Hi, our smaller warehouse customers want a driverless pallet stacker for one-shift work in narrow aisles, with people walking about. Please design us one. It has to carry 1,500 kg at 600 mm from the heel of the forks and lift 2,000 mm, the full lift in 30 s or less. Empty, it should do at least 1 m/s. It may be at most 1,900 mm long and 1,200 mm wide, has to pass a 2,500 mm door with the forks down, and must weigh under 900 kg because of our hoist. Floors are indoor concrete with joints and slight dips.

The pallets are 1,100 mm square and 150 mm high. Each has two tunnels 340 mm wide and 115 mm high, with a 160 mm runner between them, open to the floor along the forks. One charge should last 8 hours. It charges itself at our 24 V dock, which reaches in from the right, looking toward the forks. The dock's power contacts are 360 and 450 mm above the floor, with two pilot contacts at 405. A hand charger with an 80 A plug to DIN 43589 must fit too. Safety goes by ISO 3691-4.

We expect to sell 200 a year, and I'd like parts and labour to stay near €12,000. You know the shop: we cut, bend and weld steel and buy in drive units. There is no money for moulds or press tools, and three fitters have to get four trucks out a week.

# The design

Lengths along the truck run from the carriage's front face, positive toward the fork tips. Masses of single assemblies are estimates until the first truck is weighed.

**1. Put wheels under the load**

The payload is 1,500 × 9.81 = 14.7 kN, with a moment of 8.8 kN·m at the forks' heel. A counterbalanced truck would need some 1,750 kg of ballast (1,500 kg × 0.7 m / 0.6 m), against a 900 kg limit. The pallets are open to the floor, so two support legs can run in under the forks.

Their rollers pivot at 650 mm, beyond the load centre at 600, so at rest the load cannot tip the truck forward. With the drive wheel at −305, the legs take 905/955 = 95 % of the payload. With the truck's own share, each of four rollers carries about 400 kg and is rated for 560. Each pair rocks ±4° on one pivot, so a floor joint does not put a leg's load on one roller.

The legs are 110 × 55 × 10 box section in S355. A full pallet brings 4.8 kN·m to each leg's root. A plain leg would see 118 MPa of tension under its weld, coming and going with every pallet. An 8 mm strap underneath brings that to about 61 MPa.

**2. Two metres of lift under a 2.5 m door**

The carriage's upper rollers stand 648 mm above the forks. A single fixed mast would have to reach 90 + 2,000 + 648 + 45 = 2,783 mm, too high for the door. So there are two stages of 1,000 mm each. The outer mast is 2,000 mm high, and the highest fixed part, the canopy over the lidar, reaches 2,205.

The carriage hangs on its chains 660 mm behind the load. Its rollers, 600 mm apart, take 14.7 × 0.66 / 0.6 / 2 = 8.1 kN each from the payload. That puts 4.9 kN·m into each inner rail, or 84 MPa in a channel 115 deep with 12 mm walls.

**3. Two rams, clear of the pallet camera**

The rams lift the inner mast, and the chains raise the carriage twice as far. The force is 2 × (1,500 + 137) × 9.81 plus about 1 kN for the inner mast, together 33 kN. One central ram would need a barrel of some 70 mm, which would run into the camera box behind the carriage. Two 36 mm plungers, 460 mm apart, leave the middle free.

- Pressure is 33 kN / 2,036 mm² = 16.3 MPa, about 18 with friction; the relief valve opens at 20.
- The barrel, 45 bore with 5 mm walls, then sees 20 × 22.5 / 5 = 90 MPa.
- Each plunger, 1,076 mm long and taken as pinned at both ends, buckles at about 148 kN and carries 20 kN at relief.
- Each 44 kN leaf chain carries 8.0 kN, a factor of 5.5.
- 5.6 L/min gives 92 mm/s at the forks. A bought 24 V, 2.2 kW power unit supplies it. Its check valve holds the load, and each ram has a burst valve.

**4. Forks that close over the legs**

Lowered, the forks' tops are at 90 mm, which leaves 25 mm under the pallet's deck. The legs' tops are at 78, so a solid fork has no room. Each fork is a 6 mm channel, 180 × 60, that comes down over its leg. Bars inside it carry the bending, and the root is 70 mm deep. Each root takes 7.36 kN × 0.6 m = 4.4 kN·m, about 69 MPa on top and 83 underneath. Between the root bars there are 118 mm for a 110 mm leg, 4 mm a side.

**5. One wheel that drives and steers**

Two differential wheels at the back would drag the legs' fixed rollers sideways in every turn. One wheel that steers ±95° can turn the truck about the line of the rollers' pivots.

- **Traction:** 4.8 N·m through 28:1 gives 127 N·m after losses. Rolling laden at 2 % needs about 52 N·m, and a start at 0.3 m/s² about 130, against a 380 N·m peak. At 3,000 rpm the 230 mm wheel runs at 1.3 m/s.
- **Steering:** 1.27 N·m through 40:1 and a 20:100 gear pair gives 230 N·m after losses. Turning the laden wheel on the spot needs roughly 0.7 × 4.8 kN × 19 mm = 64 N·m. A sealed slewing bearing carries the drive unit.
- **Casters:** rigid ones could lift the drive wheel in a dip. Two sprung ones, set to 1,000 N each, leave about 4.8 kN on it laden.

**6. A short body, stacked upward**

The motor stands upright, the battery lies over it and the control electronics sit on top. Behind the drive, the battery would add its own 196 mm and make the truck 1,902 mm long. Lithium iron phosphate holds 24 V × 180 Ah = 4.3 kWh in 45 kg. Lead-acid at 30 Wh/kg would weigh 144 kg and use up nearly all the mass margin.

**7. People, dock and moving leads**

Two safety scanners stand out at the rear corners, where they see along the flanks. A switch edge runs round the back of the base and along its flanks, and each side has a stop button. The dock meets copper bars and pads in an acetal plate. Its power contacts stay dead until the pilot contacts report the dock.

The drive unit's leads rise on the steering axis, so they only twist. The carriage's flat cable follows the chain over its own pulley, and a sprung tube takes up chain stretch.

**8. Making 200 a year at the cost aim**

Moulded covers or cast frames would each need a tool paid for by only 200 trucks a year. The cost aim therefore favours sheet and plate.

- **Chassis, carriage, fork parts:** laser-cut S235 and S355, bent where needed, welded in jigs and powder-coated. Flat blanks with tapped holes save brackets.
- **Mast rails, legs, cross beam:** sawn from channel, box section and flat bar.
- **Covers:** 2 mm DC01, flat or with simple or rolled bends.
- **Drive shelf:** bearing register and reducer bore milled in one set-up, to hold the gear centres.
- **Stubs, pins, ram ends, glands and pistons:** turned, with their seats in as few set-ups as possible. **Ram barrels and plungers:** sawn from cylinder tube and chromed rod.
- **Steering pinion:** hobbed, case-hardened 16MnCr5, ground in the bore.
- **Contact plate, fork noses:** milled acetal. **Camera hood:** sintered PA12, so it needs no mould.
- **Bought:** drive unit, steering servo and reducer, power unit, battery, bearings, chains, sensors and controllers.

**9. Assembly and service**

1. Weld and coat the chassis with the outer mast, the inner mast and the carriage.
2. Fit roller bogies, casters and power unit. Raise the drive unit from below, then add motor, brake and steering gear.
3. Build rams, sheaves and carriage into the inner mast and lower it in from above.
4. Fit the upper rollers, then bolt on the anchor tie. Welded in place, its lugs would block the way for the rams.
5. Hang the chains, connect the hoses, fill and bleed.
6. Fit electrical plates, battery, scanners, console and covers.

The drive wheel, steered across, comes out through a hatch in the skirt. The console's plugs are reached through one screwed door.

**10. Check against the brief**

- **1,500 kg at 600 mm:** the sizes above carry it at rest, with at most 90 MPa against the 355 MPa yield of S355; proof load and fatigue of the fork-root welds to be tested. The fatigue life of fork and leg roots has first to be worked out from the customers' pallet counts.
- **2,000 mm lift:** met, 90 to 2,090 mm.
- **Lift in 30 s:** 22 s by pump flow; to be tested laden.
- **1 m/s empty:** met, 1.3.
- **Length and width:** met, 1,706 of 1,900 and 1,048 of 1,200 mm over the bumper.
- **Narrow aisles:** not shown. A laden right-angle turn sweeps 1,262 mm to the rear and 716 to the front, 1,978 mm plus clearance; the customers' narrowest aisle has to be asked for.
- **Door:** met, 2,205 of 2,500 mm.
- **Mass:** met. The parts add up to 783 kg; with chains, hoses and leads, net mass is set at 800, against 900. The changes listed below must fit into the 100 kg left.
- **Pallet, dock and plug:** sizes met: forks 110 to 290 mm from the middle and 90 high, in tunnels from 80 to 420 and 115 high; contacts on the right at 360, 405 and 450 mm; an 80 A socket to DIN 43589; docking accuracy to be tested.
- **Floor joints and dips:** not met in dips deeper than 4 mm; the rest is to be tested. The casters stop after 4 mm of travel, so a deeper dip under the drive wheel would cost it its grip. It is also the only braked wheel, so the casters need more travel, set from measured customers' floors, and a stiff link across the truck that lets them rise only together, or it would heel further. Room for the link beside the drive unit has to be found.
- **8 hours:** 4.3 kWh / 500 W = 8.6 h down to an empty battery, with the draw only estimated; a thin margin, to be tested. Once a tenth of the capacity is lost, 7.8 h remain, so the battery must grow unless the draw, worked out from a shift's trips and lifts, proves lower.
- **ISO 3691-4:** not met at the fork end, where two nose sensors cannot watch the full width for people; the rest is to be tested.
- **€12,000 and four trucks a week:** not costed. Before release the parts must be priced and the hours added up; three fitters can give each truck three quarters of one fitter's week. Welded plate, sheet covers and bought drives serve it.

Weak spots still to be cured:

- The rollers are only 400 mm apart across the truck, so a raised full load stands only about 1 m/s² sideways. Speed is held to 0.3 m/s with the forks above 500 mm. Legs and forks must move out to the middles of the tunnels, 340 + 160 = 500 mm apart, which takes a wider carriage. Its cheeks, 279 mm from the middle, would then stand over the legs, which would reach from 195 to 305, so a new way for the fork roots' moment into the mast has to be worked out; a tilting test with the full load raised must show whether that is enough.
- No safety scanner looks out from the fork end, where only a sensor in each nose can stop the truck, so forks-first travel is also held to 0.3 m/s. That end needs a safety scanner covering the full width, with or without a pallet; where it can see past the load has to be worked out, and it adds to the cost. This scanner, the wider-set legs and the caster change are not yet in the model below, and it cannot be released without them.
- In an emergency stop forks first, the drive wheel may lock and slide, reckoned at 90 mm; the ordinary stop, eased to 0.4 m/s² to keep the tyre's grip, takes 0.3² / (2 × 0.4) = 0.113 m. The detection field there is set to 400 mm: the longer of the two, 113, and 0.3 × 0.5 = 150 mm for half a second before braking starts make 263, and the rest is margin. All three ways are to be measured laden, and the field lengthened if they need it.

design.py (build123d, millimetres) builds the pieces and their assembly, and ends with product, the parts list, where each made piece names the folder of its shop programs. Its other words: bodies: what moves as one, the first standing still; joins: how the copies of a body hold; joints: a tree, each at 0 in the pose drawn; stops: copies that meet at the end of a range; couples: gears, screws, belts and cables; rolls: how it runs on the floor; springs: their two ends; cables: drawn only; order: each copy with the way it comes from, and how far; show: about six seconds of the product at work; along: threaded on before the wire is fixed; carries: the load of its use; yearly: how many are made in a year; spec: the ratings, loads, sizes and flows of such a product; drives: what moves each axis; tools: tool points with their payload. Part 1 of 5:

FILE: design.py
"""Slim driverless pallet stacker: 1,500 kg, 2,000 mm of lift, two-stage mast, one steered drive wheel.

x runs from the face of the carriage toward the fork tips, y across (the charging side is -y), z up from the floor.
"""
import math
from functools import cache

from build123d import *


UP, DOWN, FORE, AFT, FAR, NEAR = (0, 0, 1), (0, 0, -1), (1, 0, 0), (-1, 0, 0), (0, 1, 0), (0, -1, 0)
SIDES = (-1, 1)
CUT = Mode.SUBTRACT
EDGE_CHAMFER, LEAD_IN = 3, 0.5
STEEL_PRESS, PLASTIC_PRESS = 0.025, 0.09  # interference of bearing seats: m6 and N7 in steel
CLEAR = {3: 3.4, 4: 4.5, 5: 5.5, 6: 6.6, 8: 9, 10: 11, 12: 13.5, 16: 17.5}  # clearance holes, ISO 273 medium
PITCH = {3: 0.5, 4: 0.7, 5: 0.8, 6: 1, 8: 1.25, 10: 1.5, 12: 1.75, 16: 2}
CAP_HEAD = {3: 5.5, 4: 7, 5: 8.5, 6: 10, 8: 13, 10: 16, 12: 18}
BUTTON_HEAD = {4: 7.6, 5: 9.5, 6: 10.5}
CLINCH_HOLE = 5.4  # for an M4 self-clinching nut
SUNK_HEAD = {4: 9, 5: 11.2, 6: 13.4, 8: 17.9, 12: 26.9, 16: 30}  # ISO 10642; M16 to DIN 7991

# ---- Lift
PAYLOAD = 1500
RAM_STROKE = 1000
RISE = 142  # how far the inner mast is raised; the forks are raised twice as far
FORK_LOW = 90
FORK_TOP = FORK_LOW + 2 * RISE

# ---- Body
BODY_REAR, BODY_FRONT, BODY_HALF, CORNER_R = -450, -160, 445, 85
CORNER_X, CORNER_Y = BODY_REAR + CORNER_R, BODY_HALF - CORNER_R
COVER_T = 2
INSIDE_REAR, INSIDE_HALF = BODY_REAR + COVER_T, BODY_HALF - COVER_T
BASE_Z, BASE_T = 38, 12
BASE_TOP = BASE_Z + BASE_T
SKIRT_T, SKIRT_TOP = 4, 272
SKIRT_R, SKIRT_REAR = CORNER_R - COVER_T + SKIRT_T, INSIDE_REAR - SKIRT_T
SKIRT_SCREW = (-191, 117)
HATCH_HOLE, HATCH_LAP, HATCH_T, HATCH_FOOT, HATCH_SCREW_Z = (250, 202), 22, 3, 42, (90, 245)  # the way to the drive wheel, in the skirt's back
COVER_Z = (275, 1135)
COVER_END = -359
COVER_SCREW_Z = (320, 700, 1110)
PANEL_X, PANEL_CORNER_R = (-358, -148), 25
PANEL_SCREWS = [(-350, 1127), (-195, 1127), (-350, 880), (-350, 582), (-350, 283), (-195, 283)]
BULKHEAD_T = 4
BULKHEAD_REAR = BODY_FRONT - BULKHEAD_T
FRAME_T = 6  # side frames, battery shelf and deck
FRAME_HALF = INSIDE_HALF - FRAME_T
WEB_Y, WEB_T = 210, 10
SHELF_Z, SHELF_T = 338, 20
SHELF_TOP = SHELF_Z + SHELF_T
BATTERY_SHELF_Z = 750
BATTERY_X, BATTERY_SIZE, BATTERY_FOOT_Y = -275, (196, 620, 290), 326
BATTERY_Z = BATTERY_SHELF_Z + FRAME_T
BATTERY_SCREWS = [(BATTERY_X + dx, side * BATTERY_FOOT_Y) for dx in (-70, 70) for side in SIDES]

# ---- Console
CONSOLE_REAR, CONSOLE_Z, CONSOLE_R = -345, (1137, 1577), 40
SHOULDER_Z, SHOULDER_SLOPE = 1213, 28
CONSOLE_SCREW_Y, CONSOLE_SCREW_Z = 424, (1200, 1480)
FILTER_AT, FILTER_SIZE, FILTER_HOLE, FILTER_R = (-253, 1407), 116, 92, 14
STOP_AT, STOP_DISC_D, BUTTON_HOLE = (-253, 1214), 60, 22.5  # hole to IEC 60947-5-1
SCREEN_AT, SCREEN_SIZE, SCREEN_HOLE, SCREEN_SCREWS = (0, 1430), (220, 160), (190, 136), (206, 146)
DOOR_AT, DOOR_HOLE, DOOR_LAP = (0, 1400), (680, 290), 18  # every plug in the console is reached through it
KEY_AT, RESET_AT, ISOLATOR_AT = (385, 1460), (385, 1390), (-260, 1290)
ISOLATOR_X, ISOLATOR_HOLE, ISOLATOR_SCREWS, ISOLATOR_STUD = -336, 26, 56, 30

# ---- Charging side
CHARGE_AT, CHARGE_SIZE, CHARGE_T, CHARGE_SUNK = (-257, 405), (165, 135), 20, 12
CHARGE_SCREWS = [(sx * 50, sy * 20) for sx in SIDES for sy in SIDES]
BAR_SIZE, BAR_Y, BAR_STUD_X = (120, 25), 45, -34
PAD_SIZE, PAD_X = (60, 16), 41
COPPER_T, COPPER_SUNK, COPPER_R = 8, 7, 4
BAR_PILLAR, PAD_PILLAR, PILLAR_THREAD = (16, 19, 27), (10, 13, 10), 16  # shank, hexagon, length behind the insulator
BAR_HOLE, PAD_HOLE, PAD_PIN, LUG_SIZE = 32, 24, (4, 10), (16, 32, 2)  # the holes leave 4 mm of air round the pillars
SOCKET_AT, SOCKET_HOLE, SOCKET_SCREW_X, SOCKET_DEPTH = (-247, 699), (75, 78), 48, 43
SOCKET_RAISE, SOCKET_FIX = 22, 28
DOCK_AT, DOCK_HOLE = (-298, 490), (29, 13)

# ---- Rear corners: u runs outward along the diagonal from the corner's centre, v across it
BUMPER_CENTRE, BUMPER_TAPER = (-428, 418), 8
BASE_R, BUMPER_RAIL_T, BUMPER_T, BUMPER_Z = 72, 4, 30, (30, 70)
BUMPER_SIDE, BUMPER_CAP = 260, 72
RAIL_SCREW_Y, RAIL_SCREW_RUN = (150, 340), (50, 210)
SCANNER_U, SCANNER_V, SCANNER_SIZE, SCANNER_Z = 110, 15, 60, (100, 148, 185)  # set over toward the flank, so that the axis stands outside the skirt and sees straight along the side
SCANNER_SCREWS = 2 * SCANNER_V  # three holes in the guard serve both corners
SCANNER_PLUG, SCANNER_PLUG_L = (-SCANNER_SIZE / 2, 0, 170), 8
GUARD_T, GUARD_U, GUARD_V, GUARD_DROP = 3, (55, 110, 152), 72, 25
GUARD_SCREW_RUN, GUARD_SCREW_OFF, GUARD_LUG_T = 81, 13, 5
HANGER_U, HANGER_V, HANGER_SCREW = 50, 44, (58, 36)
NOTCH_RUN, NOTCH_TOP = 20, 190
STRIP_Z, STRIP_RUN = (213, 228), 42
STRIP_LEAD, BUMPER_LEAD = (328, sum(STRIP_Z) / 2), (-187, -420)

# ---- Legs
LEG_Y, LEG_Z, LEG_W, LEG_H, LEG_WALL, LEG_END = 200, 23, 110, 55, 10, 550
LEG_TOP = LEG_Z + LEG_H
CHEEK_X, CHEEK_Z, CHEEK_T, CHEEK_R = (490, 765), 14, 10, 24
STRAP_T, STRAP_X, STRAP_W = 8, (-150, 50, 400), (86, 30)
BOGIE_X, BOGIE_SWING = 650, 4  # each leg's two rollers rock on one pivot and take 400 kg each
ROLLER_PITCH, ROLLER_D, ROLLER_W, HUB_D, AXLE_D, AXLE_END_D = 108, 80, 80, 62, 20, 18
ROCKER_T, ROCKER_H, ROCKER_Y, BOGIE_STOP_R, BOGIE_STOP_D = 10, 44, 49.5, 84, 10
PIVOT_D, PIVOT_END_D, PIVOT_GROOVE, PIVOT_BUSH_D = 20, 16, (16, 4), 23
ROLLER_BEARING = (20, 28.6, 47, 14)  # 6204: bore, inner ring, outside, width

# ---- Mast
RAIL_DEPTH, RAIL_FLANGE, RAIL_WALL = 115, 40, 12
MAST_FRONT = BODY_FRONT + RAIL_DEPTH
OUTER_X, OUTER_HALF, MAST_TOP, TIE_T = BODY_FRONT + RAIL_DEPTH / 2, 400, 2000, 15
TIE_Z = MAST_TOP - TIE_T
INNER_X, INNER_HALF = OUTER_X + 4, 332
STOP_PAD_L, STOP_PAD_T = 80, 6
INNER_FOOT, INNER_LENGTH = LEG_TOP + STOP_PAD_T + RISE, 1911
CROWN_Z = INNER_FOOT + INNER_LENGTH
INNER_REAR, INNER_GAP = INNER_X - RAIL_DEPTH / 2, INNER_HALF - RAIL_FLANGE
MAST_ROLLER_D, MAST_ROLLER_W, MAST_ROLLER_NOSE, STUB_D = 90.4, 24, 26.8, 35
MAST_ROLLER_CROWN = 500  # the tread's radius across: it keeps the load off its edges when a rail twists
MAST_STUB_L, CARRIAGE_STUB_L, STUB_COLLAR_D, STUB_JOURNAL = 29, 4, 50, 17.5
TOP_COLLAR_D, TOP_COLLAR_L, FOOT_PILOT = 64, 25, (12, 4)  # the wide collar ends short of the roller's ring
SHIM = (35.2, 45, 2)  # packs of 0 to 4 mm set the side play of the welded masts to 0.2
HUB_BORE_L = SHIM[2] + STUB_JOURNAL + 0.5  # with no shim the hub still stops on the stub's shoulder
TOP_ROLLER = (-83, 1958)
FOOT_ROLLER = (OUTER_X, INNER_FOOT + 60)
RIB_SIZE = (15, 25)
RIB_X = TOP_ROLLER[0] - MAST_ROLLER_D / 2 - 0.3 - RIB_SIZE[0] / 2
WEAR_PAD, WEAR_GAP, WEAR_SCREWS, WEAR_SUNK = (8, 36), 0.3, 20, 1  # behind the inner rails: they take the mast when it is thrown back off its top rollers
WEAR_Y, WEAR_BACK = INNER_HALF - RAIL_FLANGE / 2, INNER_REAR - WEAR_GAP - WEAR_PAD[0]
ARCH_T, ARCH_DEPTH, ARCH_R, ARCH_TOE = 4, 87, 170, 5
FOOT_PLATE_T, FOOT_PLATE_TOP = 10, 250
EYE_AT = (-97, 420)
HIGH_SWITCH_X, HIGH_SWITCH_Z = -51, (1843, 1892)
LOW_SWITCH_X, LOW_SWITCH_Z = (-108, -88), 89
SWITCH_CABLE_Y, SWITCH_CABLE_Z = -374, (LOW_SWITCH_Z, 1545)
ANCHOR_TIE_Z, ANCHOR_TIE_SIZE = 1585, (20, 790, 80)  # bolted on once the inner mast has been lowered in
TIE_SCREW_Y, TIE_SCREW_Z = 374, (1603, 1647)
ANCHOR_TIE_REAR = BODY_FRONT - ANCHOR_TIE_SIZE[0]
LUG_T, ANCHOR_LUG_Z, U_BOLT_Z = 20, 1590, 1615

# ---- Rams and chains
RAM_Y, ROD_D, BARREL_D, BARREL_WALL = 230, 36, 55, 5  # the rated load takes 16.3 MPa, and 17.9 with the friction of rollers, chains and seals
RAM_BASE_H, RAM_PORT_Z, RAM_PORT_FLAT, RAM_PORT_FACE, PORT_D, PORT_PITCH = 52, 27, 25, 28, 14, 1.5  # port M14 x 1.5 to ISO 9974
RAM_HEAD_TOP, RAM_HEAD_L, RAM_HEAD_D, BARREL_LAP, BLEED_DEPTH = 1832, 62, 62, 8, 45
BLEED_FLAT, BLEED_FACE, SEALING_RING = RAM_HEAD_D / 2 - 1, 14, (6.2, 10, 1)
GLAND_THREAD, GLAND_PITCH, GLAND_L, GLAND_FLANGE = 52, 1.5, 30, 8
PISTON_H, PISTON_LAP, PISTON_AF = 30, 5, 41
PISTON_TOP = RAM_HEAD_TOP - GLAND_L - RAM_STROKE + RISE
BLOCK_Z, BLOCK_SIZE, ROD_SOCKET = 1990, (50, 60), 25
ROD_FOOT = PISTON_TOP - PISTON_LAP
ROD_L = BLOCK_Z + ROD_SOCKET - ROD_FOOT
U_BOLT_R = BARREL_D / 2 + 4
SHEAVE_Z, SHEAVE_D, SHEAVE_ROOT, SHEAVE_W, PIN_D, NEEDLE_D, NEEDLE_W = 2062, 78, 64, 33, 30, 47, 30
SHEAVE_GROOVE = 27  # 1.5 free at each end of the chain's pins
CHAIN_Y, CHAIN_PITCH, CHAIN_H, CHAIN_W = 180, 12.7, 12, 23  # leaf chain LH0846 to ISO 4347
CHAIN_R = (SHEAVE_ROOT + CHAIN_H) / 2
CHAIN_X = (INNER_X - CHAIN_R, INNER_X + CHAIN_R)
THRUST_D, THRUST_PLAY, RING_FACE_D = 54, 0.5, 37  # a screw through the pin draws its head, the inner ring and the washer against the head block
PIN_SEAT, PULLEY_WASHER = 45, (10.5, 25, 4)
KEEPER_T, KEEPER_HALF, KEEPER_FOOT, CHAIN_KEEPER_R, CABLE_KEEPER_R = 10, 43, 24, 47, 42.5
PIN_HEAD_Y, RING_FACE_L = CHAIN_Y - NEEDLE_W / 2, (SHEAVE_W - NEEDLE_W) / 2 + THRUST_PLAY
ANCHOR_STUD, ANCHOR_HEAD, ANCHOR_D, ANCHOR_PIN_Z = 90, 28, 26, 21.5
CHAIN_PLATE, CHAIN_PIN, CHAIN_HOLE = 2.08, 5.09, 5.15
ANCHOR_SLOT_W, ANCHOR_SLOT_Y, ANCHOR_SLOT_DEPTH = 6.6, 5.3, 14  # clevis to ISO 4347 for 4 x 6 lacing
ANCHOR_RELIEF, ANCHOR_TIP, SPRING_PIN = (13, -6), 12, (4, 24)  # a pin through the plain tip keeps the nut on
PULLEY_Y, PULLEY_D, PULLEY_W, PULLEY_GROOVE, PULLEY_BEARING = 150, 82, 16, 9, (20, 27, 42, 12)  # 6004
FORK_CABLE_T, FORK_CABLE_W = 3, 8  # flat mast cable for endless flexing at 10 thicknesses' radius; the pulley gives it 12.7
PULLEY_ROOT = 2 * CHAIN_R - FORK_CABLE_T
TEE_Y, TEE_OUTLETS, ELBOW_Z, ELBOW_L = 110, (-65, -35), 25, 27
DRAW_WIRE_Y, ENCODER_LEAD, FORK_CABLE = -85, (-160, 128), (70, 1550)
HEIGHT_OUTPUT_Z = (ENCODER_LEAD[1] - 7, ENCODER_LEAD[1] + 7)
TENSION_RANGE, TENSION_D, TENSION_BORE, TENSION_SPRING, TENSION_FREE = (-15, 30), 16, 9, (1.4, 23, 75), 150  # the fork cable follows the chains' stretch and wear

# ---- Carriage and forks: heights from the top of the forks
PLATE_T, PLATE_HALF, PLATE_TOP = 25, 300, 380
FORK_L, FORK_W, FORK_H, FORK_T, FORK_R = 1150, 180, 60, 6, 14
FORK_TAPER_X, FORK_TIP_W, FORK_TIP_T, NOSE_L, NOSE_SCREW_Y = 1020, 108, 25, 22, 30
FORK_BAR_T, FORK_BAR_X, TIP_LAP, FORK_RAMP = 15, (350, 850), 100, 160
ROOT_H, ROOT_L, ROOT_BAR_T, ROOT_BAR_END = 70, 120, 10, (440, 30)
ROLLER_WINDOW, ROLLER_WINDOW_R = (180, 96), 15  # the load rollers rock up into it
HEEL_T, HEEL_TOP, HEEL_GAP, HEEL_SLOT_TOP = 15, 100, 170, 14  # lowered, heel and cheeks clear the cross beam's edge by 4 mm
FORK_GAP = FORK_W - 2 * FORK_T - 2 * FORK_BAR_T
ROOT_GAP = FORK_GAP - 2 * ROOT_BAR_T
LEG_SLOT, LEG_SLOT_R = (LEG_Y - ROOT_GAP / 2, LEG_Y + ROOT_GAP / 2), 6  # the carriage comes down over the legs
TIP_AXIS = -FORK_T - FORK_TIP_T / 2
CARRIAGE_CHEEK_Y, CARRIAGE_CHEEK_T, CARRIAGE_ROLLER_Z, CARRIAGE_STUB_D = 279, 20, (48, 648), 40  # 8.3 kN on each roller with the rated load
CHEEK_FOOT, CHEEK_RELIEF_R, CHEEK_RELIEF_Z = LEG_TOP + STOP_PAD_T - FORK_LOW, 36, -20  # each cheek lands on a pad; the wide arch eases the corner behind the heel
CHAIN_LUG_Z = 106
CAMERA_Z, CAMERA_HOLE, CAMERA_BOX, CAMERA_SCREWS = 218, (96, 44), (48, 104, 200), 45
DETECTOR_Z, DETECTOR_HOLE, DETECTOR_SCREWS = 45, (110, 50), 134
IO_Z, IO_SIZE, IO_SCREWS, IO_PORT_X, IO_FORK_Y = 130, (30, 110, 40), 80, -43, 40
TAB_T = 5

# ---- Sensor tower
TOWER_REAR, TOWER_HALF, TOWER_TOP, TONGUE_HALF = -322, 70, 2122, 92
TOWER_SCREWS = [(-252, 1880), (-200, 1640)]
SPINE_T = 5
ALARM_AT = (-280, 1870)
LIDAR_X, LIDAR_SCREWS, LIDAR_PLATE_T = -247, 88, 5
POSTS = [(x, side * 81) for x in (-250, -190) for side in SIDES]
POST_D, CANOPY_Z, CANOPY_X, CANOPY_T = 12, 2190, (-320, -172), 15
HOOD_SCREW_Y, HOOD_TILT, HOOD_CAMERA = 42, 37, (-22, -31)
LAMP_Z, ANTENNA_Z, LAMP_SCREWS = 1723, 1636, 44

# ---- Drive unit and casters
DRIVE_X, WHEEL_D, WHEEL_W, WHEEL_BOLT_PCD = -305, 230, 75, 80
HELICAL_RATIO, BEVEL_RATIO, STEER_RATIO, STEER_RANGE = 3.5, 8, 40, 95
MODULE, RING_TEETH, PINION_TEETH, BACKLASH = 2.5, 100, 20, 0.15
PINION_Y = -MODULE * (RING_TEETH + PINION_TEETH) / 2
RING_Z, RING_H, RACE_D, RING_BORE, RING_PCD, SLEW_PCD, REGISTER = 285, 30, 198, 155, 222, 176, 2
PINION_Z, PINION_H, PINION_BORE, PINION_PLAY, KEY_W = 283, 35, 20, 0.02, 6
REDUCER_NOSE, REDUCER_SCREWS, REDUCER_TOP, SERVO_SCREWS = 60, 66, 462, 50
MOTOR_PCD, MOTOR_H, BRAKE_H, BRAKE_PCD = 136, 205, 38, 90
DOG_D, STOP_H = 20, 20
DOG_ANGLE, DOG_STOP, DOG_SWITCH = 90, 116, 102  # the switches trip at 98 degrees, the dog meets a stop at 106
CASTER_X, CASTER_Y, CASTER_H, CASTER_D, CASTER_TRAIL, CASTER_SCREWS = -310, 325, 150, 100, 35, (80, 80)
CASTER_PLATE_T = 10
CASTER_PRELOAD, CASTER_RATE = 1000, 50  # N and N/mm on each: 4.1 kN stay on the drive wheel empty, 4.8 kN laden
CASTER_TRAVEL = 4  # to the stop screw, reset as the tyres wear: the robot heels 0.8 degrees at most, and then stands on the caster
BRAKE_TORQUE, BRAKE_BOOST = 4, 0.5  # N m from the springs, and N m a MPa from the rams' pressure: 4.9 stop the empty robot at 1.5 m/s2, 12 the laden one at 1.3; 4.6 hold that on 5 %
PUMP_Z, PUMP_SCREWS, FLOW_VALVE_Y = 527, 82, 52

# ---- Electrical plates: (y, z, width, height, depth) of each device
PANEL_T, SPACER_D, SPACER_L, SPACER_HOLE, EAR = 5, 20, 10, 12, 12
PANEL_FACE = BULKHEAD_REAR - SPACER_L - PANEL_T
POWER_PLATE, CONTROL_PLATE = ((-425, -225), (290, 735)), ((-330, 330), (1170, 1530))
POWER_DEVICES = {"Traction controller": (-317, 370, 150, 120, 55), "Main contactor": (-362, 470, 50, 60, 75), "Charge contactor": (-272, 470, 50, 60, 75), "Socket contactor": (-362, 540, 50, 60, 75),
                 "Main fuse": (-317, 605, 110, 36, 35), "Steering drive": (-292, 675, 100, 70, 30), "Steering fuse": (-272, 540, 44, 24, 25)}
CONTROL_DEVICES = {"Vehicle controller": (-190, 1445, 200, 120, 55), "Network unit": (20, 1455, 110, 90, 35), "Safety controller": (230, 1265, 120, 120, 60),
                   "Logic converter": (-110, 1250, 130, 90, 38), "Sensor converter": (60, 1250, 130, 90, 38)}
BOARD_AT, BOARD_SIZE, BOARD_SCREWS, BOARD_T, STANDOFF_L = (210, 1455), (130, 110), (120, 100), 1.6, 12
BOARD_PLUGS = {"supply": (-40, 44), "relay A": (-12, 44), "relay B": (6, 44), "control": (28, 44), "brake relay": (-29, 11), "lift relay": (-52, 11),
               "brake": (-44, -44), "lowering valve": (-22, -44), "pump contactor": (0, -44), "main contactor": (22, -44), "charge contactor": (44, -44)}

# ---- Pallet
PALLET_X, PALLET_SIZE, PALLET_H, PALLET_DECK = 8, 1100, 150, 35
PALLET_PAD, PALLET_PAD_PITCH = (46, 20, 6), (944, 950)  # the anti-slip pads stand 1 proud


# ======== Features that many pieces share

def at(x, y, z, toward=UP):
    """A place whose z points the given way; on a wall its y points up."""
    way = Vector(toward).normalized()
    return Location(Plane((x, y, z), x_dir=FORE if abs(way.Z) > 0.999 else Vector(UP).cross(way), z_dir=way))


def polar(r, angle):
    return r * math.cos(math.radians(angle)), r * math.sin(math.radians(angle))


def ring_of(pcd, count, start=0):
    return [polar(pcd / 2, start + 360 * k / count) for k in range(count)]


def corners(w, h, centre=(0, 0)):
    return [(centre[0] + sx * w / 2, centre[1] + sy * h / 2) for sx in SIDES for sy in SIDES]


def about(centre, size):
    return centre - size / 2, centre + size / 2


def mirrored(half):
    """The outline that is symmetric about the x axis."""
    return [*half, *((x, -y) for x, y in reversed(half))]


def field(x, y, radius=0, mode=Mode.ADD):
    """In a sketch: the rectangle between these limits."""
    with Locations((sum(x) / 2, sum(y) / 2)):
        w, h = abs(x[1] - x[0]), abs(y[1] - y[0])
        RectangleRounded(w, h, radius, mode=mode) if radius else Rectangle(w, h, mode=mode)


def outline(points, mode=Mode.ADD):
    """In a sketch: the polygon through these points."""
    turning = sum(a[0] * b[1] - a[1] * b[0] for a, b in zip(points, [*points[1:], points[0]]))
    Polygon(*(points if turning > 0 else points[::-1]), align=None, mode=mode)


def circles(d, points, mode=CUT):
    """In a sketch: holes at these points."""
    with Locations(*points):
        Circle(d / 2, mode=mode)


def block(x, y, z, radius=0, along=Axis.Z, mode=Mode.ADD):
    """A block between limits, its edges along one axis rounded."""
    plane, u, v, w = (Plane.XY, x, y, z) if along == Axis.Z else (Plane.YZ, y, z, x) if along == Axis.X else (Plane.ZX, z, x, y)
    with BuildSketch(plane.offset(min(w))) as section:
        field(u, v, radius)
    extrude(section.sketch, abs(w[1] - w[0]), mode=mode)


def rods(d, starts, way, length, mode=Mode.ADD):
    """Round bosses that run from these points along one way."""
    with Locations(*(at(*p, way) for p in starts)):
        Cylinder(d / 2, length, align=(Align.CENTER, Align.CENTER, Align.MIN), mode=mode)


def bores(d, starts, way, depth):
    rods(d, starts, way, depth, CUT)


def countersunk(size, starts, way, depth, sunk=0):
    """Clearance holes for countersunk screws, whose heads lie this far under the face."""
    with Locations(*(at(*p, -Vector(way)) for p in starts)):
        CounterSinkHole(CLEAR[size] / 2, SUNK_HEAD[size] / 2 + sunk, depth, 90)


def lead_ins(d, mouths, way):
    """Chamfers at the mouths of bores."""
    with Locations(*(at(*p, way) for p in mouths)):
        Cone(d / 2 + LEAD_IN, d / 2 - LEAD_IN, 2 * LEAD_IN, align=(Align.CENTER, Align.CENTER, Align.MIN), mode=CUT)


def turned(profile, mode=Mode.ADD):
    """The (diameter, z) outline, revolved about z."""
    with BuildSketch(Plane.XZ) as section:
        outline([(d / 2, z) for d, z in profile])
    revolve(section.sketch, Axis.Z, mode=mode)


def bent(points, t, radius, plane=Plane.XY):
    """The section of a strip t thick that lies left of the line through the points; radius is inside the bends."""
    line = [Vector(*p) for p in points]
    ways = [(b - a).normalized() for a, b in zip(line, line[1:])]
    left = [Vector(-w.Y, w.X) for w in ways]
    back = [p + (a + b) * (t / (1 + a.dot(b))) for p, a, b in zip(line, [left[0], *left], [*left, left[-1]])]
    with BuildSketch(plane) as section:
        outline([(p.X, p.Y) for p in line + back[::-1]])
        for k in range(1, len(line) - 1):
            inner, outer = (back[k], line[k]) if ways[k - 1].cross(ways[k]).Z > 0 else (line[k], back[k])
            fillet(section.vertices().sort_by_distance(inner)[0], radius)
            fillet(section.vertices().sort_by_distance(outer)[0], radius + t)
    return section.sketch


def gear_section(teeth):  # the root fillets that the hob leaves are left off
    """Involute teeth of 20 degrees, the first on +x."""
    pitch_r, pressure = MODULE * teeth / 2, math.radians(20)
    base_r, root_r, tip_r = pitch_r * math.cos(pressure), pitch_r - 1.25 * MODULE, pitch_r + MODULE
    involute = lambda a: math.tan(a) - a
    half = lambda r: math.degrees((math.pi * MODULE / 2 - BACKLASH) / (2 * pitch_r) + involute(pressure) - involute(math.acos(min(base_r / r, 1))))
    start_r = max(base_r, root_r)
    flank = [start_r, (start_r + tip_r) / 2, tip_r]
    with BuildSketch() as section:
        with BuildLine():
            for k in range(teeth):
                centre, step = 360 * k / teeth, 360 / teeth
                for side in SIDES:
                    ThreePointArc(*(polar(r, centre + side * half(r)) for r in flank))
                    if start_r > root_r:
                        Line(*(polar(r, centre + side * half(start_r)) for r in (root_r, start_r)))
                Line(*(polar(tip_r, centre + side * half(tip_r)) for side in SIDES))
                Line(polar(root_r, centre + half(start_r)), polar(root_r, centre + step - half(start_r)))
        make_face()
    return section.sketch


def bumper_line(radius, run=BUMPER_SIDE):
    """Round the back of the base from the near side to the far side, at this radius from the corners' centres."""
    x, y = BUMPER_CENTRE
    corner = (x - radius, y + radius * math.tan(math.radians(45 + BUMPER_TAPER / 2)))
    end = on_bumper_side(radius, run, 1)[:2]
    return [(end[0], -end[1]), (corner[0], -corner[1]), corner, end]


def on_bumper_side(radius, run, side, z=0):
    out, along = polar(radius, 90 - BUMPER_TAPER), polar(run, -BUMPER_TAPER)
    return BUMPER_CENTRE[0] + out[0] + along[0], side * (BUMPER_CENTRE[1] + out[1] + along[1]), z


def body_line(end):
    """The inside of the covers, from the near side round the back to the far side."""
    return [(end, -INSIDE_HALF), (INSIDE_REAR, -INSIDE_HALF), (INSIDE_REAR, INSIDE_HALF), (end, INSIDE_HALF)]


def plate_screws(limits):
    return [(y, z) for y in (limits[0][0] + 12, limits[0][1] - 12) for z in (limits[1][0] + 12, limits[1][1] - 12)]


def device_screws(devices):
    return [(y + side * (w + EAR) / 2, z) for y, z, w, h, depth in devices.values() for side in SIDES]


RAIL_SCREW_Z = BASE_Z + BASE_T / 2
RAIL_SCREWS = [((BUMPER_CENTRE[0] - BASE_R, side * y, RAIL_SCREW_Z), Vector(AFT)) for y in RAIL_SCREW_Y for side in SIDES] + \
              [(on_bumper_side(BASE_R, run, side, RAIL_SCREW_Z), Vector(*polar(1, side * (90 - BUMPER_TAPER)))) for run in RAIL_SCREW_RUN for side in SIDES]
BAR_STUDS = [(BAR_STUD_X, side * BAR_Y) for side in SIDES]
PAD_STUDS = [(side * PAD_X, 0) for side in SIDES]
GUARD_SCREW = ((SKIRT_R + GUARD_SCREW_OFF - GUARD_SCREW_RUN) / math.sqrt(2), (SKIRT_R + GUARD_SCREW_OFF + GUARD_SCREW_RUN) / math.sqrt(2))
GUARD_FOOT_Z = SCANNER_Z[2] - GUARD_DROP
HATCH_SCREWS = [(y, z) for y in about(0, HATCH_HOLE[0] + HATCH_LAP) for z in HATCH_SCREW_Z]
DOOR_SCREWS = [(y, z) for y in (DOOR_AT[0], *about(DOOR_AT[0], DOOR_HOLE[0] + DOOR_LAP)) for z in about(DOOR_AT[1], DOOR_HOLE[1] + DOOR_LAP)]
PALLET_PADS = corners(*PALLET_PAD_PITCH)
TIE_SCREWS = [(side * TIE_SCREW_Y, z) for side in SIDES for z in TIE_SCREW_Z]
STEER_STOPS = [polar(RING_PCD / 2, DOG_ANGLE + side * DOG_STOP) for side in SIDES]
STEER_SWITCHES = [polar(RING_PCD / 2, DOG_ANGLE + k * DOG_SWITCH) for k in (-1, 0, 1)]
GROMMET_D, GROMMETS = 30, [(TEE_Y, LEG_TOP + RAM_PORT_Z), ENCODER_LEAD, FORK_CABLE]  # hose, encoder lead and fork cable
BUSH_HOLE_D, TOWER_LEADS = 14, {"lamp": LAMP_Z, "antenna": ANTENNA_Z, "camera": TIE_Z - 14}


def on_charge_plate(points):
    return [(CHARGE_AT[0] + x, CHARGE_AT[1] + z) for x, z in points]


# ======== Chassis and outer mast: one weldment

def make_base_plate():
    rim = bumper_line(BASE_R)
    with BuildPart() as plate:
        with BuildSketch() as plan:
            outline([(BODY_FRONT, rim[0][1]), *rim[1:3], (BODY_FRONT, rim[3][1])])
            fillet(plan.vertices().group_by(Axis.X)[0], BASE_R)
            circles(264, [(DRIVE_X, 0)])  # the drive unit comes up through it
            field((SKIRT_REAR - HATCH_FOOT + 6, DRIVE_X), about(0, HATCH_HOLE[0]), 10, CUT)  # steered across, a worn wheel slides back and tips out of the hatch
            circles(190, [(CASTER_X, side * CASTER_Y) for side in SIDES])
            circles(GROMMET_D, [BUMPER_LEAD])
        extrude(amount=BASE_T)
        for (x, y, z), out in RAIL_SCREWS:
            bores(5, [(x + out.X, y + out.Y, z - BASE_Z)], -out, 17)
    return plate.part


def make_bulkhead():
    half, top = INSIDE_HALF - 0.5, CONSOLE_Z[1] - COVER_T - 0.5
    with BuildPart() as wall:
        with BuildSketch(Plane.YZ) as face:
            field((-half, half), (BASE_TOP, top))
            fillet(face.vertices().group_by(Axis.Y)[-1], CONSOLE_R - COVER_T)
            field((-INSIDE_HALF, INSIDE_HALF), (BASE_TOP, COVER_Z[1]))
            circles(SPACER_HOLE, plate_screws(POWER_PLATE) + plate_screws(CONTROL_PLATE))
            circles(CLEAR[6], [(side * CONSOLE_SCREW_Y, z) for side in SIDES for z in CONSOLE_SCREW_Z])
            circles(GROMMET_D, GROMMETS)
            circles(BUSH_HOLE_D, [(SWITCH_CABLE_Y, z) for z in SWITCH_CABLE_Z])
        extrude(amount=BULKHEAD_T)
    return wall.part


def make_web():
    with BuildPart() as web:
        with BuildSketch(Plane.XZ):
            field((INSIDE_REAR, BULKHEAD_REAR), (BASE_TOP, BATTERY_SHELF_Z))
            for z, radius in (((195, 225), 10), ((390, 485), 25), ((555, 715), 25)):  # the lowest passes the hose or a lead, but no hand to the steering gear
                field((-405, -190), z, radius, CUT)
            circles(CLEAR[10], [(x, PUMP_Z) for x in about(DRIVE_X, PUMP_SCREWS)])
        extrude(amount=WEB_T / 2, both=True)
        bores(5, [(INSIDE_REAR, 0, z) for z in COVER_SCREW_Z[:2]], FORE, 14)
    return web.part


def make_drive_shelf():
    with BuildPart() as shelf:
        with BuildSketch():
            field((INSIDE_REAR + 2 - DRIVE_X, BULKHEAD_REAR - 2 - DRIVE_X), about(0, 2 * WEB_Y - WEB_T))
            circles(RING_BORE + 1, [(0, 0)])
            circles(CLEAR[8], ring_of(SLEW_PCD, 8, 22.5))
            circles(REDUCER_NOSE + 0.04, [(0, PINION_Y)])
            circles(6, corners(REDUCER_SCREWS, REDUCER_SCREWS, (0, PINION_Y)))
            circles(CLEAR[12], STEER_STOPS)
            circles(12, STEER_SWITCHES)
        extrude(amount=SHELF_T)
        bores(RACE_D + 0.1, [(0, 0, 0)], UP, REGISTER)
    return shelf.part


def make_caster_plate():
    with BuildPart() as plate:
        with BuildSketch():
            field((-62, BULKHEAD_REAR - CASTER_X), (WEB_Y + WEB_T / 2 - CASTER_Y, INSIDE_HALF - CASTER_Y))
            circles(8, corners(*CASTER_SCREWS))
            circles(30, [(110, -SWITCH_CABLE_Y - CASTER_Y)])
            circles(BUSH_HOLE_D, [(BUMPER_LEAD[0] - CASTER_X, -BUMPER_LEAD[1] - CASTER_Y)])
        extrude(amount=CASTER_PLATE_T)
    return plate.part


def make_battery_shelf():
    with BuildPart() as shelf:
        with BuildSketch():
            field((-380, BULKHEAD_REAR), about(0, 2 * FRAME_HALF))
            for side in SIDES:
                field((-345, -190), (side * 352, side * 420), 15, CUT)
            field((-335, -215), (-160, 160), 25, CUT)
            circles(6, BATTERY_SCREWS)
        extrude(amount=FRAME_T)
    return shelf.part


def make_side_frame():
    with BuildPart() as frame:
        with BuildSketch(Plane.XZ):
            field((CORNER_X, BULKHEAD_REAR), (SKIRT_TOP - 20, COVER_Z[1]))
            for z in ((476, 748), (790, 1095)):
                field((-335, -183), z, 10, CUT)
            circles(5, PANEL_SCREWS)
            circles(6, on_charge_plate(CHARGE_SCREWS))
            circles(BAR_HOLE, on_charge_plate(BAR_STUDS))
            circles(PAD_HOLE, on_charge_plate(PAD_STUDS))
        extrude(amount=FRAME_T / 2, both=True)
    return frame.part


def make_deck():
    with BuildPart() as deck:
        extrude(bent([(BULKHEAD_REAR, 0), (INSIDE_REAR, 0), (INSIDE_REAR, -40)], FRAME_T, FRAME_T, Plane.XZ), FRAME_HALF, both=True)
        with BuildSketch() as cuts:
            for side in SIDES:
                field((BODY_REAR, CORNER_X), (side * (CORNER_Y - 10), side * BODY_HALF))
                field((-330, -190), (side * 230, side * 415), 15)
            field((-400, -200), (-190, 190), 25)
        extrude(amount=-50, mode=CUT)
        bores(5, [(INSIDE_REAR, side * WEB_Y, COVER_SCREW_Z[2] - COVER_Z[1]) for side in SIDES], FORE, FRAME_T)
    return deck.part


def make_isolator_bracket():
    y, z = ISOLATOR_AT
    with BuildPart() as bracket:
        with BuildSketch(Plane.YZ) as face:
            field(about(y, ISOLATOR_SCREWS + 24), (COVER_Z[1], z + 32))
            fillet(face.vertices().group_by(Axis.Y)[-1], 8)
            circles(ISOLATOR_HOLE, [ISOLATOR_AT])
            circles(CLEAR[5], [(u, z) for u in about(y, ISOLATOR_SCREWS)])
        extrude(amount=-FRAME_T)
    return bracket.part


def make_skirt():
    with BuildPart() as skirt:
        extrude(bent(body_line(BODY_FRONT), SKIRT_T, CORNER_R - COVER_T), SKIRT_TOP - BASE_TOP)
        for side in SIDES:
            block((BODY_REAR - 10, CORNER_X + NOTCH_RUN), (side * (CORNER_Y - NOTCH_RUN), side * (BODY_HALF + 10)), (0, NOTCH_TOP - BASE_TOP), mode=CUT)
        bores(6.6, [(INSIDE_REAR, side * STRIP_LEAD[0], STRIP_LEAD[1] - BASE_TOP) for side in SIDES], AFT, SKIRT_T)  # light strip leads
        block((SKIRT_REAR, INSIDE_REAR), about(0, HATCH_HOLE[0]), (-20, HATCH_HOLE[1]), 10, Axis.X, CUT)
        bores(5, [(INSIDE_REAR, y, z - BASE_TOP) for y, z in HATCH_SCREWS], AFT, SKIRT_T)
        for side in SIDES:
            bores(5, [(SKIRT_SCREW[0], side * INSIDE_HALF, SKIRT_SCREW[1] - BASE_TOP)], (0, side, 0), SKIRT_T)
    return skirt.part


def make_wheel_hatch():  # its foot covers the opening in the base plate
    line = [(SKIRT_REAR - HATCH_FOOT, BASE_TOP), (SKIRT_REAR, BASE_TOP), (SKIRT_REAR, SKIRT_TOP)]
    with BuildPart() as hatch:
        extrude(bent(line, HATCH_T, HATCH_T, Plane.XZ), HATCH_HOLE[0] / 2 + HATCH_LAP, both=True)
        bores(CLEAR[6], [(SKIRT_REAR, y, z) for y, z in HATCH_SCREWS], AFT, HATCH_T)
    return hatch.part


def make_guard_lug():
    with BuildPart() as lug:
        with BuildSketch() as plan:
            field((-GUARD_SCREW_OFF, 9), (-12, 12))
            fillet(plan.vertices().group_by(Axis.X)[-1], 9)
            circles(5, [(0, 0)])
        extrude(amount=-GUARD_LUG_T)
    return lug.part


def make_guard_hanger():  # inside the skirt's corner; carries the back of the scanner guard
    with BuildPart() as hanger:
        with BuildSketch():
            Circle(CORNER_R - COVER_T)
            field((HANGER_U, CORNER_R), about(0, 2 * HANGER_V), mode=Mode.INTERSECT)
            circles(5, mirrored([HANGER_SCREW]))
        extrude(amount=FRAME_T)
    return hanger.part


def box_section(w, h, wall):
    with BuildSketch() as section:
        RectangleRounded(w, h, wall + 2)
        RectangleRounded(w - 2 * wall, h - 2 * wall, 2, mode=CUT)
    return section.sketch


def make_cross_beam():  # solid, so that legs and rails butt on it with their whole section
    with BuildPart() as beam:
        with BuildSketch(Plane.XZ):
            Rectangle(RAIL_DEPTH, LEG_H)
        extrude(amount=OUTER_HALF, both=True)
        top = LEG_H / 2
        bores(25, [(INNER_X - OUTER_X, side * RAM_Y, top) for side in SIDES], DOWN, LEG_H)
        bores(6, [(INNER_X - OUTER_X + 22, TEE_Y + dy, top) for dy in (-12, 12)], DOWN, 16)
        bores(5, [(CHAIN_X[1] - OUTER_X - 10, DRAW_WIRE_Y + dy, top) for dy in (-48, 48)], DOWN, 14)
    return beam.part


def make_leg():
    with BuildPart() as leg:
        extrude(Plane.YZ * box_section(LEG_W, LEG_H, LEG_WALL), LEG_END - MAST_FRONT)
    return leg.part


def make_leg_strap():  # tapers out to where the leg's moment is small
    (rear, shoulder, tip), (wide, narrow) = STRAP_X, STRAP_W
    with BuildPart() as strap:
        with BuildSketch() as plan:
            outline(mirrored([(rear, wide / 2), (shoulder, wide / 2), (tip, narrow / 2)]))
            fillet(plan.vertices().filter_by(lambda v: abs(v.X - shoulder) > 1), 12)
        extrude(amount=-STRAP_T)
    return strap.part


def roller_cheek(side):
    """Half of a roller box: a cheek, bent round to meet the other half at the nose."""
    line = [(CHEEK_X[0], LEG_W / 2), (CHEEK_X[1] - CHEEK_T, LEG_W / 2), (CHEEK_X[1] - CHEEK_T, 0)]
    with BuildPart() as cheek:
        extrude(bent(line, CHEEK_T, CHEEK_R - CHEEK_T, Plane.XY.offset(CHEEK_Z)), LEG_TOP - CHEEK_Z)
        bores(PIVOT_D if side < 0 else PIVOT_END_D, [(BOGIE_X, LEG_W / 2, ROLLER_D / 2)], FAR, CHEEK_T)
        if side < 0:
            bores(5, [(BOGIE_X, (LEG_W + CHEEK_T) / 2, CHEEK_Z)], UP, ROLLER_D / 2 - CHEEK_Z)  # the pivot's screw
            mirror(about=Plane.XZ, mode=Mode.REPLACE)
        else:
            bores(BOGIE_STOP_D, [(BOGIE_X - BOGIE_STOP_R, LEG_W / 2, ROLLER_D / 2)], FAR, CHEEK_T)
    return cheek.part


def make_near_roller_cheek():
    return roller_cheek(-1)


def make_far_roller_cheek():
    return roller_cheek(1)


def rail_section(side):
    """The mast channel; the back of its web lies on y = 0 and it opens toward the middle of the robot."""
    with BuildSketch() as section:
        field(about(0, RAIL_DEPTH), (0, -side * RAIL_FLANGE))
        field(about(0, RAIL_DEPTH - 2 * RAIL_WALL), (-side * RAIL_WALL, -side * RAIL_FLANGE), mode=CUT)
    return section.sketch


def outer_rail(side):
    with BuildPart() as rail:
        extrude(rail_section(side), TIE_Z - LEG_TOP)
        countersunk(16, [(TOP_ROLLER[0] - OUTER_X, 0, TOP_ROLLER[1] - LEG_TOP)], (0, -side, 0), RAIL_WALL)
        bores(12, [(-RAIL_DEPTH / 2, side * (TIE_SCREW_Y - OUTER_HALF), z - LEG_TOP) for z in TIE_SCREW_Z], FORE, RAIL_WALL)
        if side < 0:
            bores(CLEAR[4], [(HIGH_SWITCH_X - OUTER_X, 0, z - LEG_TOP) for z in HIGH_SWITCH_Z], FAR, RAIL_FLANGE)
            bores(CLEAR[4], [(x - OUTER_X, 0, LOW_SWITCH_Z - LEG_TOP) for x in LOW_SWITCH_X], FAR, RAIL_WALL)
            bores(9, [(-RAIL_DEPTH / 2, OUTER_HALF + SWITCH_CABLE_Y, z - LEG_TOP) for z in SWITCH_CABLE_Z], FORE, RAIL_WALL)
    return rail.part


def make_near_outer_rail():
    return outer_rail(-1)


def make_far_outer_rail():
    return outer_rail(1)


def foot_plate(switch_holes):
    with BuildPart() as plate:
        with BuildSketch(Plane.XZ):
            field((BODY_FRONT, MAST_FRONT), (LEG_Z, FOOT_PLATE_TOP), 3)
            if switch_holes:
                circles(CLEAR[5], [(x, LOW_SWITCH_Z) for x in LOW_SWITCH_X])
        extrude(amount=FOOT_PLATE_T / 2, both=True)
    return plate.part


def make_near_foot_plate():
    return foot_plate(True)


def make_far_foot_plate():
    return foot_plate(False)


def make_stop_pad():  # two under the inner rails, two under the carriage's cheeks, and two over the anchor tie's ends, where they take the chains' pull
    with BuildPart() as pad:
        with BuildSketch():
            Rectangle(STOP_PAD_L, RAIL_FLANGE - 10)
        extrude(amount=STOP_PAD_T)
    return pad.part


def make_top_tie():
    flange, web, track = OUTER_HALF - RAIL_FLANGE, OUTER_HALF - RAIL_WALL + 1, BODY_FRONT + RAIL_WALL - 1  # the foot rollers come down through it
    half = [(BODY_FRONT, flange), (track, flange), (track, web), (MAST_FRONT, web), (MAST_FRONT, BODY_HALF - 20),
            (MAST_FRONT - 20, BODY_HALF), (BODY_FRONT, BODY_HALF), (-200, 280), (-200, TONGUE_HALF + 30), (-230, TONGUE_HALF), (TOWER_REAR, TONGUE_HALF)]
    with BuildPart() as tie:
        with BuildSketch():
            outline(mirrored(half))
            field((-300, -205), (-45, 45), 15, CUT)  # sensor harness
            circles(12, [(EYE_AT[0], side * EYE_AT[1]) for side in SIDES])
            circles(CLEAR[6], POSTS)
            for side in SIDES:
                field((WEAR_BACK, BODY_FRONT), about(side * WEAR_Y, WEAR_PAD[1] + 1), mode=CUT)
        extrude(amount=TIE_T)
        bores(4, [(WEAR_BACK, y, TIE_T / 2) for side in SIDES for y in about(side * WEAR_Y, WEAR_SCREWS)], AFT, 13)
        bores(5, [(TOWER_REAR, side * HOOD_SCREW_Y, TIE_T / 2) for side in SIDES], FORE, 14)
    return tie.part


def make_wear_pad():
    t, length = WEAR_PAD
    with BuildPart() as pad:
        with BuildSketch():
            Rectangle(length, TIE_T)
        extrude(amount=t)
        countersunk(4, [(x, 0, t) for x in about(0, WEAR_SCREWS)], DOWN, t, WEAR_SUNK)
    return pad.part

def make_anchor_tie():
    t, length, h = ANCHOR_TIE_SIZE
    with BuildPart() as tie:
        with BuildSketch(Plane.YZ):
            field(about(0, length), (0, h))
            circles(CLEAR[8], [(side * RAM_Y + k * U_BOLT_R, U_BOLT_Z - ANCHOR_TIE_Z) for side in SIDES for k in SIDES])
        extrude(amount=t)
        countersunk(12, [(0, y, z - ANCHOR_TIE_Z) for y, z in TIE_SCREWS], FORE, t)
    return tie.part


def make_anchor_lug():  # saddle for the ram, seat for the chain anchor, guide for the fork cable's tension tube
    with BuildPart() as lug:
        with BuildSketch():
            field((BODY_FRONT, INNER_X - 10), (PULLEY_Y - 18, RAM_Y + 32))
            circles(BARREL_D, [(INNER_X, RAM_Y)])
            circles(CLEAR[16], [(CHAIN_X[0], CHAIN_Y)])
            circles(TENSION_D + 0.5, [(CHAIN_X[0], PULLEY_Y)])
        extrude(amount=LUG_T / 2, both=True)
    return lug.part


def make_tower_spine():  # stands against the back of the anchor tie and slides in with it
    half = TOWER_HALF - COVER_T
    line = [(-260, -half), (ANCHOR_TIE_REAR, -half), (ANCHOR_TIE_REAR, half), (-260, half)]
    with BuildPart() as spine:
        extrude(bent(line, SPINE_T, SPINE_T, Plane.XY.offset(ANCHOR_TIE_Z)), TIE_Z - 2 - ANCHOR_TIE_Z)
        bores(5, [(x, -half, z) for x, z in TOWER_SCREWS], FAR, 2 * half)
    return spine.part


def make_lidar_post():
    with BuildPart() as post:
        extrude(box_section(2 * (LIDAR_X - TOWER_REAR), 2 * TOWER_HALF, 3), TOWER_TOP - MAST_TOP)
    return post.part


def make_lidar_plate():
    with BuildPart() as plate:
        with BuildSketch():
            RectangleRounded(2 * (LIDAR_X - TOWER_REAR) - 4, 2 * TOWER_HALF - 4, 3)
            circles(5, corners(LIDAR_SCREWS, LIDAR_SCREWS))
            circles(40, [(0, 0)])
        extrude(amount=LIDAR_PLATE_T)
    return plate.part


# ======== Inner mast: one weldment

def inner_rail(side):
    d, depth = FOOT_PILOT[0] + 0.2, FOOT_PILOT[1] + 1
    with BuildPart() as rail:
        extrude(rail_section(side), INNER_LENGTH)
        with Locations(at(FOOT_ROLLER[0] - INNER_X, -side * depth, FOOT_ROLLER[1] - INNER_FOOT, (0, -side, 0))):
            Cylinder(d / 2, depth, align=(Align.CENTER, Align.CENTER, Align.MAX), mode=CUT)
            Cone(d / 2, 0, 0.3 * d, align=(Align.CENTER, Align.CENTER, Align.MIN), mode=CUT)
    return rail.part


def make_near_inner_rail():
    return inner_rail(-1)


def make_far_inner_rail():
    return inner_rail(1)


RIB_L = CROWN_Z - TOP_ROLLER[1] + RAM_STROKE - RISE + 80


def make_mast_rib():
    with BuildPart() as rib:
        with BuildSketch():
            Rectangle(*RIB_SIZE)
        extrude(amount=-RIB_L)
    return rib.part


def make_crown():
    with BuildPart() as crown:
        with BuildSketch():
            RectangleRounded(RAIL_DEPTH - 6, 2 * INNER_HALF - 4, 3)
        extrude(amount=TIE_T)
    return crown.part


def make_inner_tie():  # one under the crown, one near the foot
    with BuildPart() as tie:
        with BuildSketch(Plane.YZ):
            field(about(0, 2 * INNER_GAP), (-100, 0))
        extrude(amount=10)
    return tie.part


def make_mast_arch():  # closes the front under the crown
    foot = -ARCH_DEPTH - ARCH_R
    with BuildPart() as arch:
        with BuildSketch(Plane.YZ):
            field(about(0, 2 * INNER_GAP), (foot, 0))
            field(about(0, 2 * (INNER_GAP - ARCH_TOE)), (foot - 2 * ARCH_R, -ARCH_DEPTH), ARCH_R, CUT)
        extrude(amount=-ARCH_T)
    return arch.part


def keeper(radius):
    """Hangs from the crown, close round the top of a wheel; origin on the wheel's axis."""
    with BuildPart() as plate:
        with BuildSketch(Plane.XZ):
            field(about(0, 2 * KEEPER_HALF), (KEEPER_FOOT, CROWN_Z - SHEAVE_Z))
            Circle(radius, mode=CUT)
        extrude(amount=KEEPER_T / 2, both=True)
    return plate.part


def make_chain_keeper():
    return keeper(CHAIN_KEEPER_R)


def make_cable_keeper():
    return keeper(CABLE_KEEPER_R)


def make_switch_flag():
    with BuildPart() as flag:
        with BuildSketch(Plane.XZ):
            Rectangle(16, 40)
        extrude(amount=6)
    return flag.part


ROD_SET_Z = 12


def make_head_block():
    mouth = (0, -BLOCK_SIZE[1] / 2, SHEAVE_Z - BLOCK_Z)
    with BuildPart() as head:
        with BuildSketch():
            Rectangle(*BLOCK_SIZE)
        extrude(amount=CROWN_Z - BLOCK_Z)
        bores(ROD_D + 0.1, [(0, 0, 0)], UP, ROD_SOCKET)
        bores(PIN_D, [mouth], FAR, PIN_SEAT)
        bores(10, [mouth], FAR, BLOCK_SIZE[1])  # the pin's screw
        lead_ins(ROD_D + 0.1, [(0, 0, 0)], UP)
        lead_ins(PIN_D, [mouth], FAR)
        bores(8, [(-BLOCK_SIZE[0] / 2, 0, ROD_SET_Z)], FORE, BLOCK_SIZE[0])  # the rod's set screw takes the side that faces back
    return head.part


def roller_seat(length):
    """A stub's outline from its collar's edge to its tip; the roller lies this far from the collar's back."""
    shoulder, end = length - SHIM[2], length + STUB_JOURNAL
    return [(STUB_COLLAR_D, shoulder), (STUB_D + STEEL_PRESS, shoulder), (STUB_D + STEEL_PRESS, end - 1), (STUB_D - 2, end), (0, end)]


STUB_FLAT = MAST_FRONT - RAIL_WALL - TOP_ROLLER[0] - 0.1


def make_mast_stub():  # bolted on bare steel; its flat lies on the rail's front flange, takes the roller's load and holds it while the bolt is tightened
    with BuildPart() as stub:
        turned([(0, 26), (16, 26), (16, 0), (TOP_COLLAR_D - 2, 0), (TOP_COLLAR_D, 1), (TOP_COLLAR_D, TOP_COLLAR_L), (STUB_COLLAR_D, TOP_COLLAR_L), *roller_seat(MAST_STUB_L)])
        block((STUB_FLAT, TOP_COLLAR_D), about(0, TOP_COLLAR_D), (0, MAST_STUB_L), mode=CUT)
    return stub.part


def make_foot_stub():  # located by its pilot and welded all round
    d, length = FOOT_PILOT
    with BuildPart() as stub:
        turned([(0, -length), (d - 2, -length), (d, 1 - length), (d, 0), (STUB_COLLAR_D, 0), *roller_seat(MAST_STUB_L)])
    return stub.part


def sheave_pin(pulley_seat):
    length = RAM_Y - BLOCK_SIZE[1] / 2 + PIN_SEAT - 0.5 - PIN_HEAD_Y
    bore, ring_d, _, width = PULLEY_BEARING
    shank = [(THRUST_D, -5), (THRUST_D, -RING_FACE_L), (RING_FACE_D, -RING_FACE_L), (RING_FACE_D, 0), (PIN_D - 0.02, 0), (PIN_D - 0.02, length - 1), (PIN_D - 2, length), (CLEAR[10], length)]
    tip = -10 - width + 0.3
    with BuildPart() as pin:
        if pulley_seat:
            turned([(CLEAR[10], tip), (bore - 1, tip), (bore, tip + 0.5), (bore, -10), (ring_d - 1, -10), (ring_d - 1, -5), *shank])
        else:
            turned([(CLEAR[10], -5), *shank])
    return pin.part


def make_sheave_pin():
    return sheave_pin(False)


def make_pulley_pin():
    return sheave_pin(True)


def sleeve(bore, d, length):
    with BuildPart() as ring:
        turned([(bore, 0), (d, 0), (d, length), (bore, length)])
    return ring.part


def make_sheave_washer():
    bore, t = PIN_D + 0.2, RAM_Y - BLOCK_SIZE[1] / 2 - CHAIN_Y - NEEDLE_W / 2
    with BuildPart() as washer:
        turned([(bore, 0), (RING_FACE_D, 0), (RING_FACE_D, RING_FACE_L), (THRUST_D, RING_FACE_L), (THRUST_D, t), (bore, t)])
    return washer.part


def make_sheave():
    w, groove = SHEAVE_W / 2, SHEAVE_GROOVE / 2
    half = [(NEEDLE_D - STEEL_PRESS, w - LEAD_IN), (NEEDLE_D + 1, w), (SHEAVE_D - 1, w), (SHEAVE_D, w - 0.5), (SHEAVE_D, groove), (SHEAVE_ROOT, groove)]
    with BuildPart() as sheave:
        turned(mirrored(half))
    return sheave.part


def make_cable_pulley():
    w, seat, width = PULLEY_W / 2, PULLEY_BEARING[2] - PLASTIC_PRESS, PULLEY_BEARING[3]
    groove = PULLEY_GROOVE / 2
    with BuildPart() as pulley:
        turned([(seat, LEAD_IN - w), (seat + 2 * LEAD_IN, -w), (PULLEY_D, -w), (PULLEY_D, -groove), (PULLEY_ROOT, -groove), (PULLEY_ROOT, groove), (PULLEY_D, groove), (PULLEY_D, w),
                (seat - 5, w), (seat - 5, width + 1 - w), (seat, width + 1 - w)])
    return pulley.part


SPRING_PIN_Z = ANCHOR_TIP / 2 - ANCHOR_STUD


def make_chain_anchor():
    core, start = ANCHOR_RELIEF[0], ANCHOR_TIP - ANCHOR_STUD
    with BuildPart() as anchor:
        turned([(0, -ANCHOR_STUD), (core - 2, -ANCHOR_STUD), (core, 1 - ANCHOR_STUD), (core, start), (16, start + 1.5), (16, ANCHOR_RELIEF[1]), ANCHOR_RELIEF, (core, 0),
                (ANCHOR_D, 0), (ANCHOR_D, ANCHOR_HEAD - 1), (ANCHOR_D - 2, ANCHOR_HEAD), (0, ANCHOR_HEAD)])
        for side in SIDES:
            block(about(0, ANCHOR_D + 2), about(side * ANCHOR_SLOT_Y, ANCHOR_SLOT_W), (ANCHOR_HEAD - ANCHOR_SLOT_DEPTH, ANCHOR_HEAD), mode=CUT)
        bores(CHAIN_HOLE, [(0, -ANCHOR_D / 2, ANCHOR_PIN_Z)], FAR, ANCHOR_D)
        bores(SPRING_PIN[0], [(0, -core / 2, SPRING_PIN_Z)], FAR, core)
    return anchor.part


TENSION_TOP, TENSION_SEAT_T = LUG_T - TENSION_RANGE[0], 4


def make_tension_tube():  # carries the fork cable's gland; its step and the gland's washer are the stops; origin under the anchor lug
    (wire, outer, fitted), step = TENSION_SPRING, -TENSION_RANGE[1]
    guide, foot = outer - 2 * wire - 0.8, -fitted - TENSION_SEAT_T
    with BuildPart() as tube:
        turned([(TENSION_BORE, foot), (outer + 3, foot), (outer + 3, -fitted), (guide, -fitted), (guide, step), (TENSION_D, step), (TENSION_D, TENSION_TOP - LEAD_IN), (TENSION_D - 2 * LEAD_IN, TENSION_TOP),
                (TENSION_BORE, TENSION_TOP)])
        bores(12, [(0, 0, TENSION_TOP)], DOWN, 12)
    return tube.part


def make_tension_spring():  # pulls the cable with 17 to 29 N
    wire, outer, fitted = TENSION_SPRING
    return sleeve(outer - 2 * wire, outer, fitted)


# ======== Rams

BARREL_BORE = BARREL_D - 2 * BARREL_WALL
BARREL_L = RAM_HEAD_TOP - RAM_HEAD_L + BARREL_LAP - LEG_TOP - RAM_BASE_H


def make_ram_barrel():
    with BuildPart() as barrel:
        with BuildSketch():
            Circle(BARREL_D / 2)
            Circle(BARREL_BORE / 2, mode=CUT)
        extrude(amount=BARREL_L)
    return barrel.part


def make_ram_base():
    spigot = BARREL_BORE - 0.4
    with BuildPart() as base:
        turned([(0, -9), (22.6, -9), (24.6, -8), (24.6, 0), (BARREL_D, 0), (BARREL_D, RAM_BASE_H), (spigot, RAM_BASE_H), (spigot, RAM_BASE_H + 5), (spigot - 2, RAM_BASE_H + 6), (0, RAM_BASE_H + 6)])
        bores(8, [(0, 0, RAM_BASE_H + 6)], DOWN, RAM_BASE_H + 12 - RAM_PORT_Z)
        block(about(0, BARREL_D), (RAM_PORT_FLAT, BARREL_D), about(RAM_PORT_Z, RAM_PORT_FACE), mode=CUT)
        bores(PORT_D, [(0, RAM_PORT_FLAT, RAM_PORT_Z)], NEAR, 16)
        bores(6, [(0, RAM_PORT_FLAT, RAM_PORT_Z)], NEAR, RAM_PORT_FLAT)
    return base.part


SEAL_SEAT_D, SEAL_SEAT_L, HEAD_THREAD_L, HEAD_RELIEF = 53, 5, 31, 5
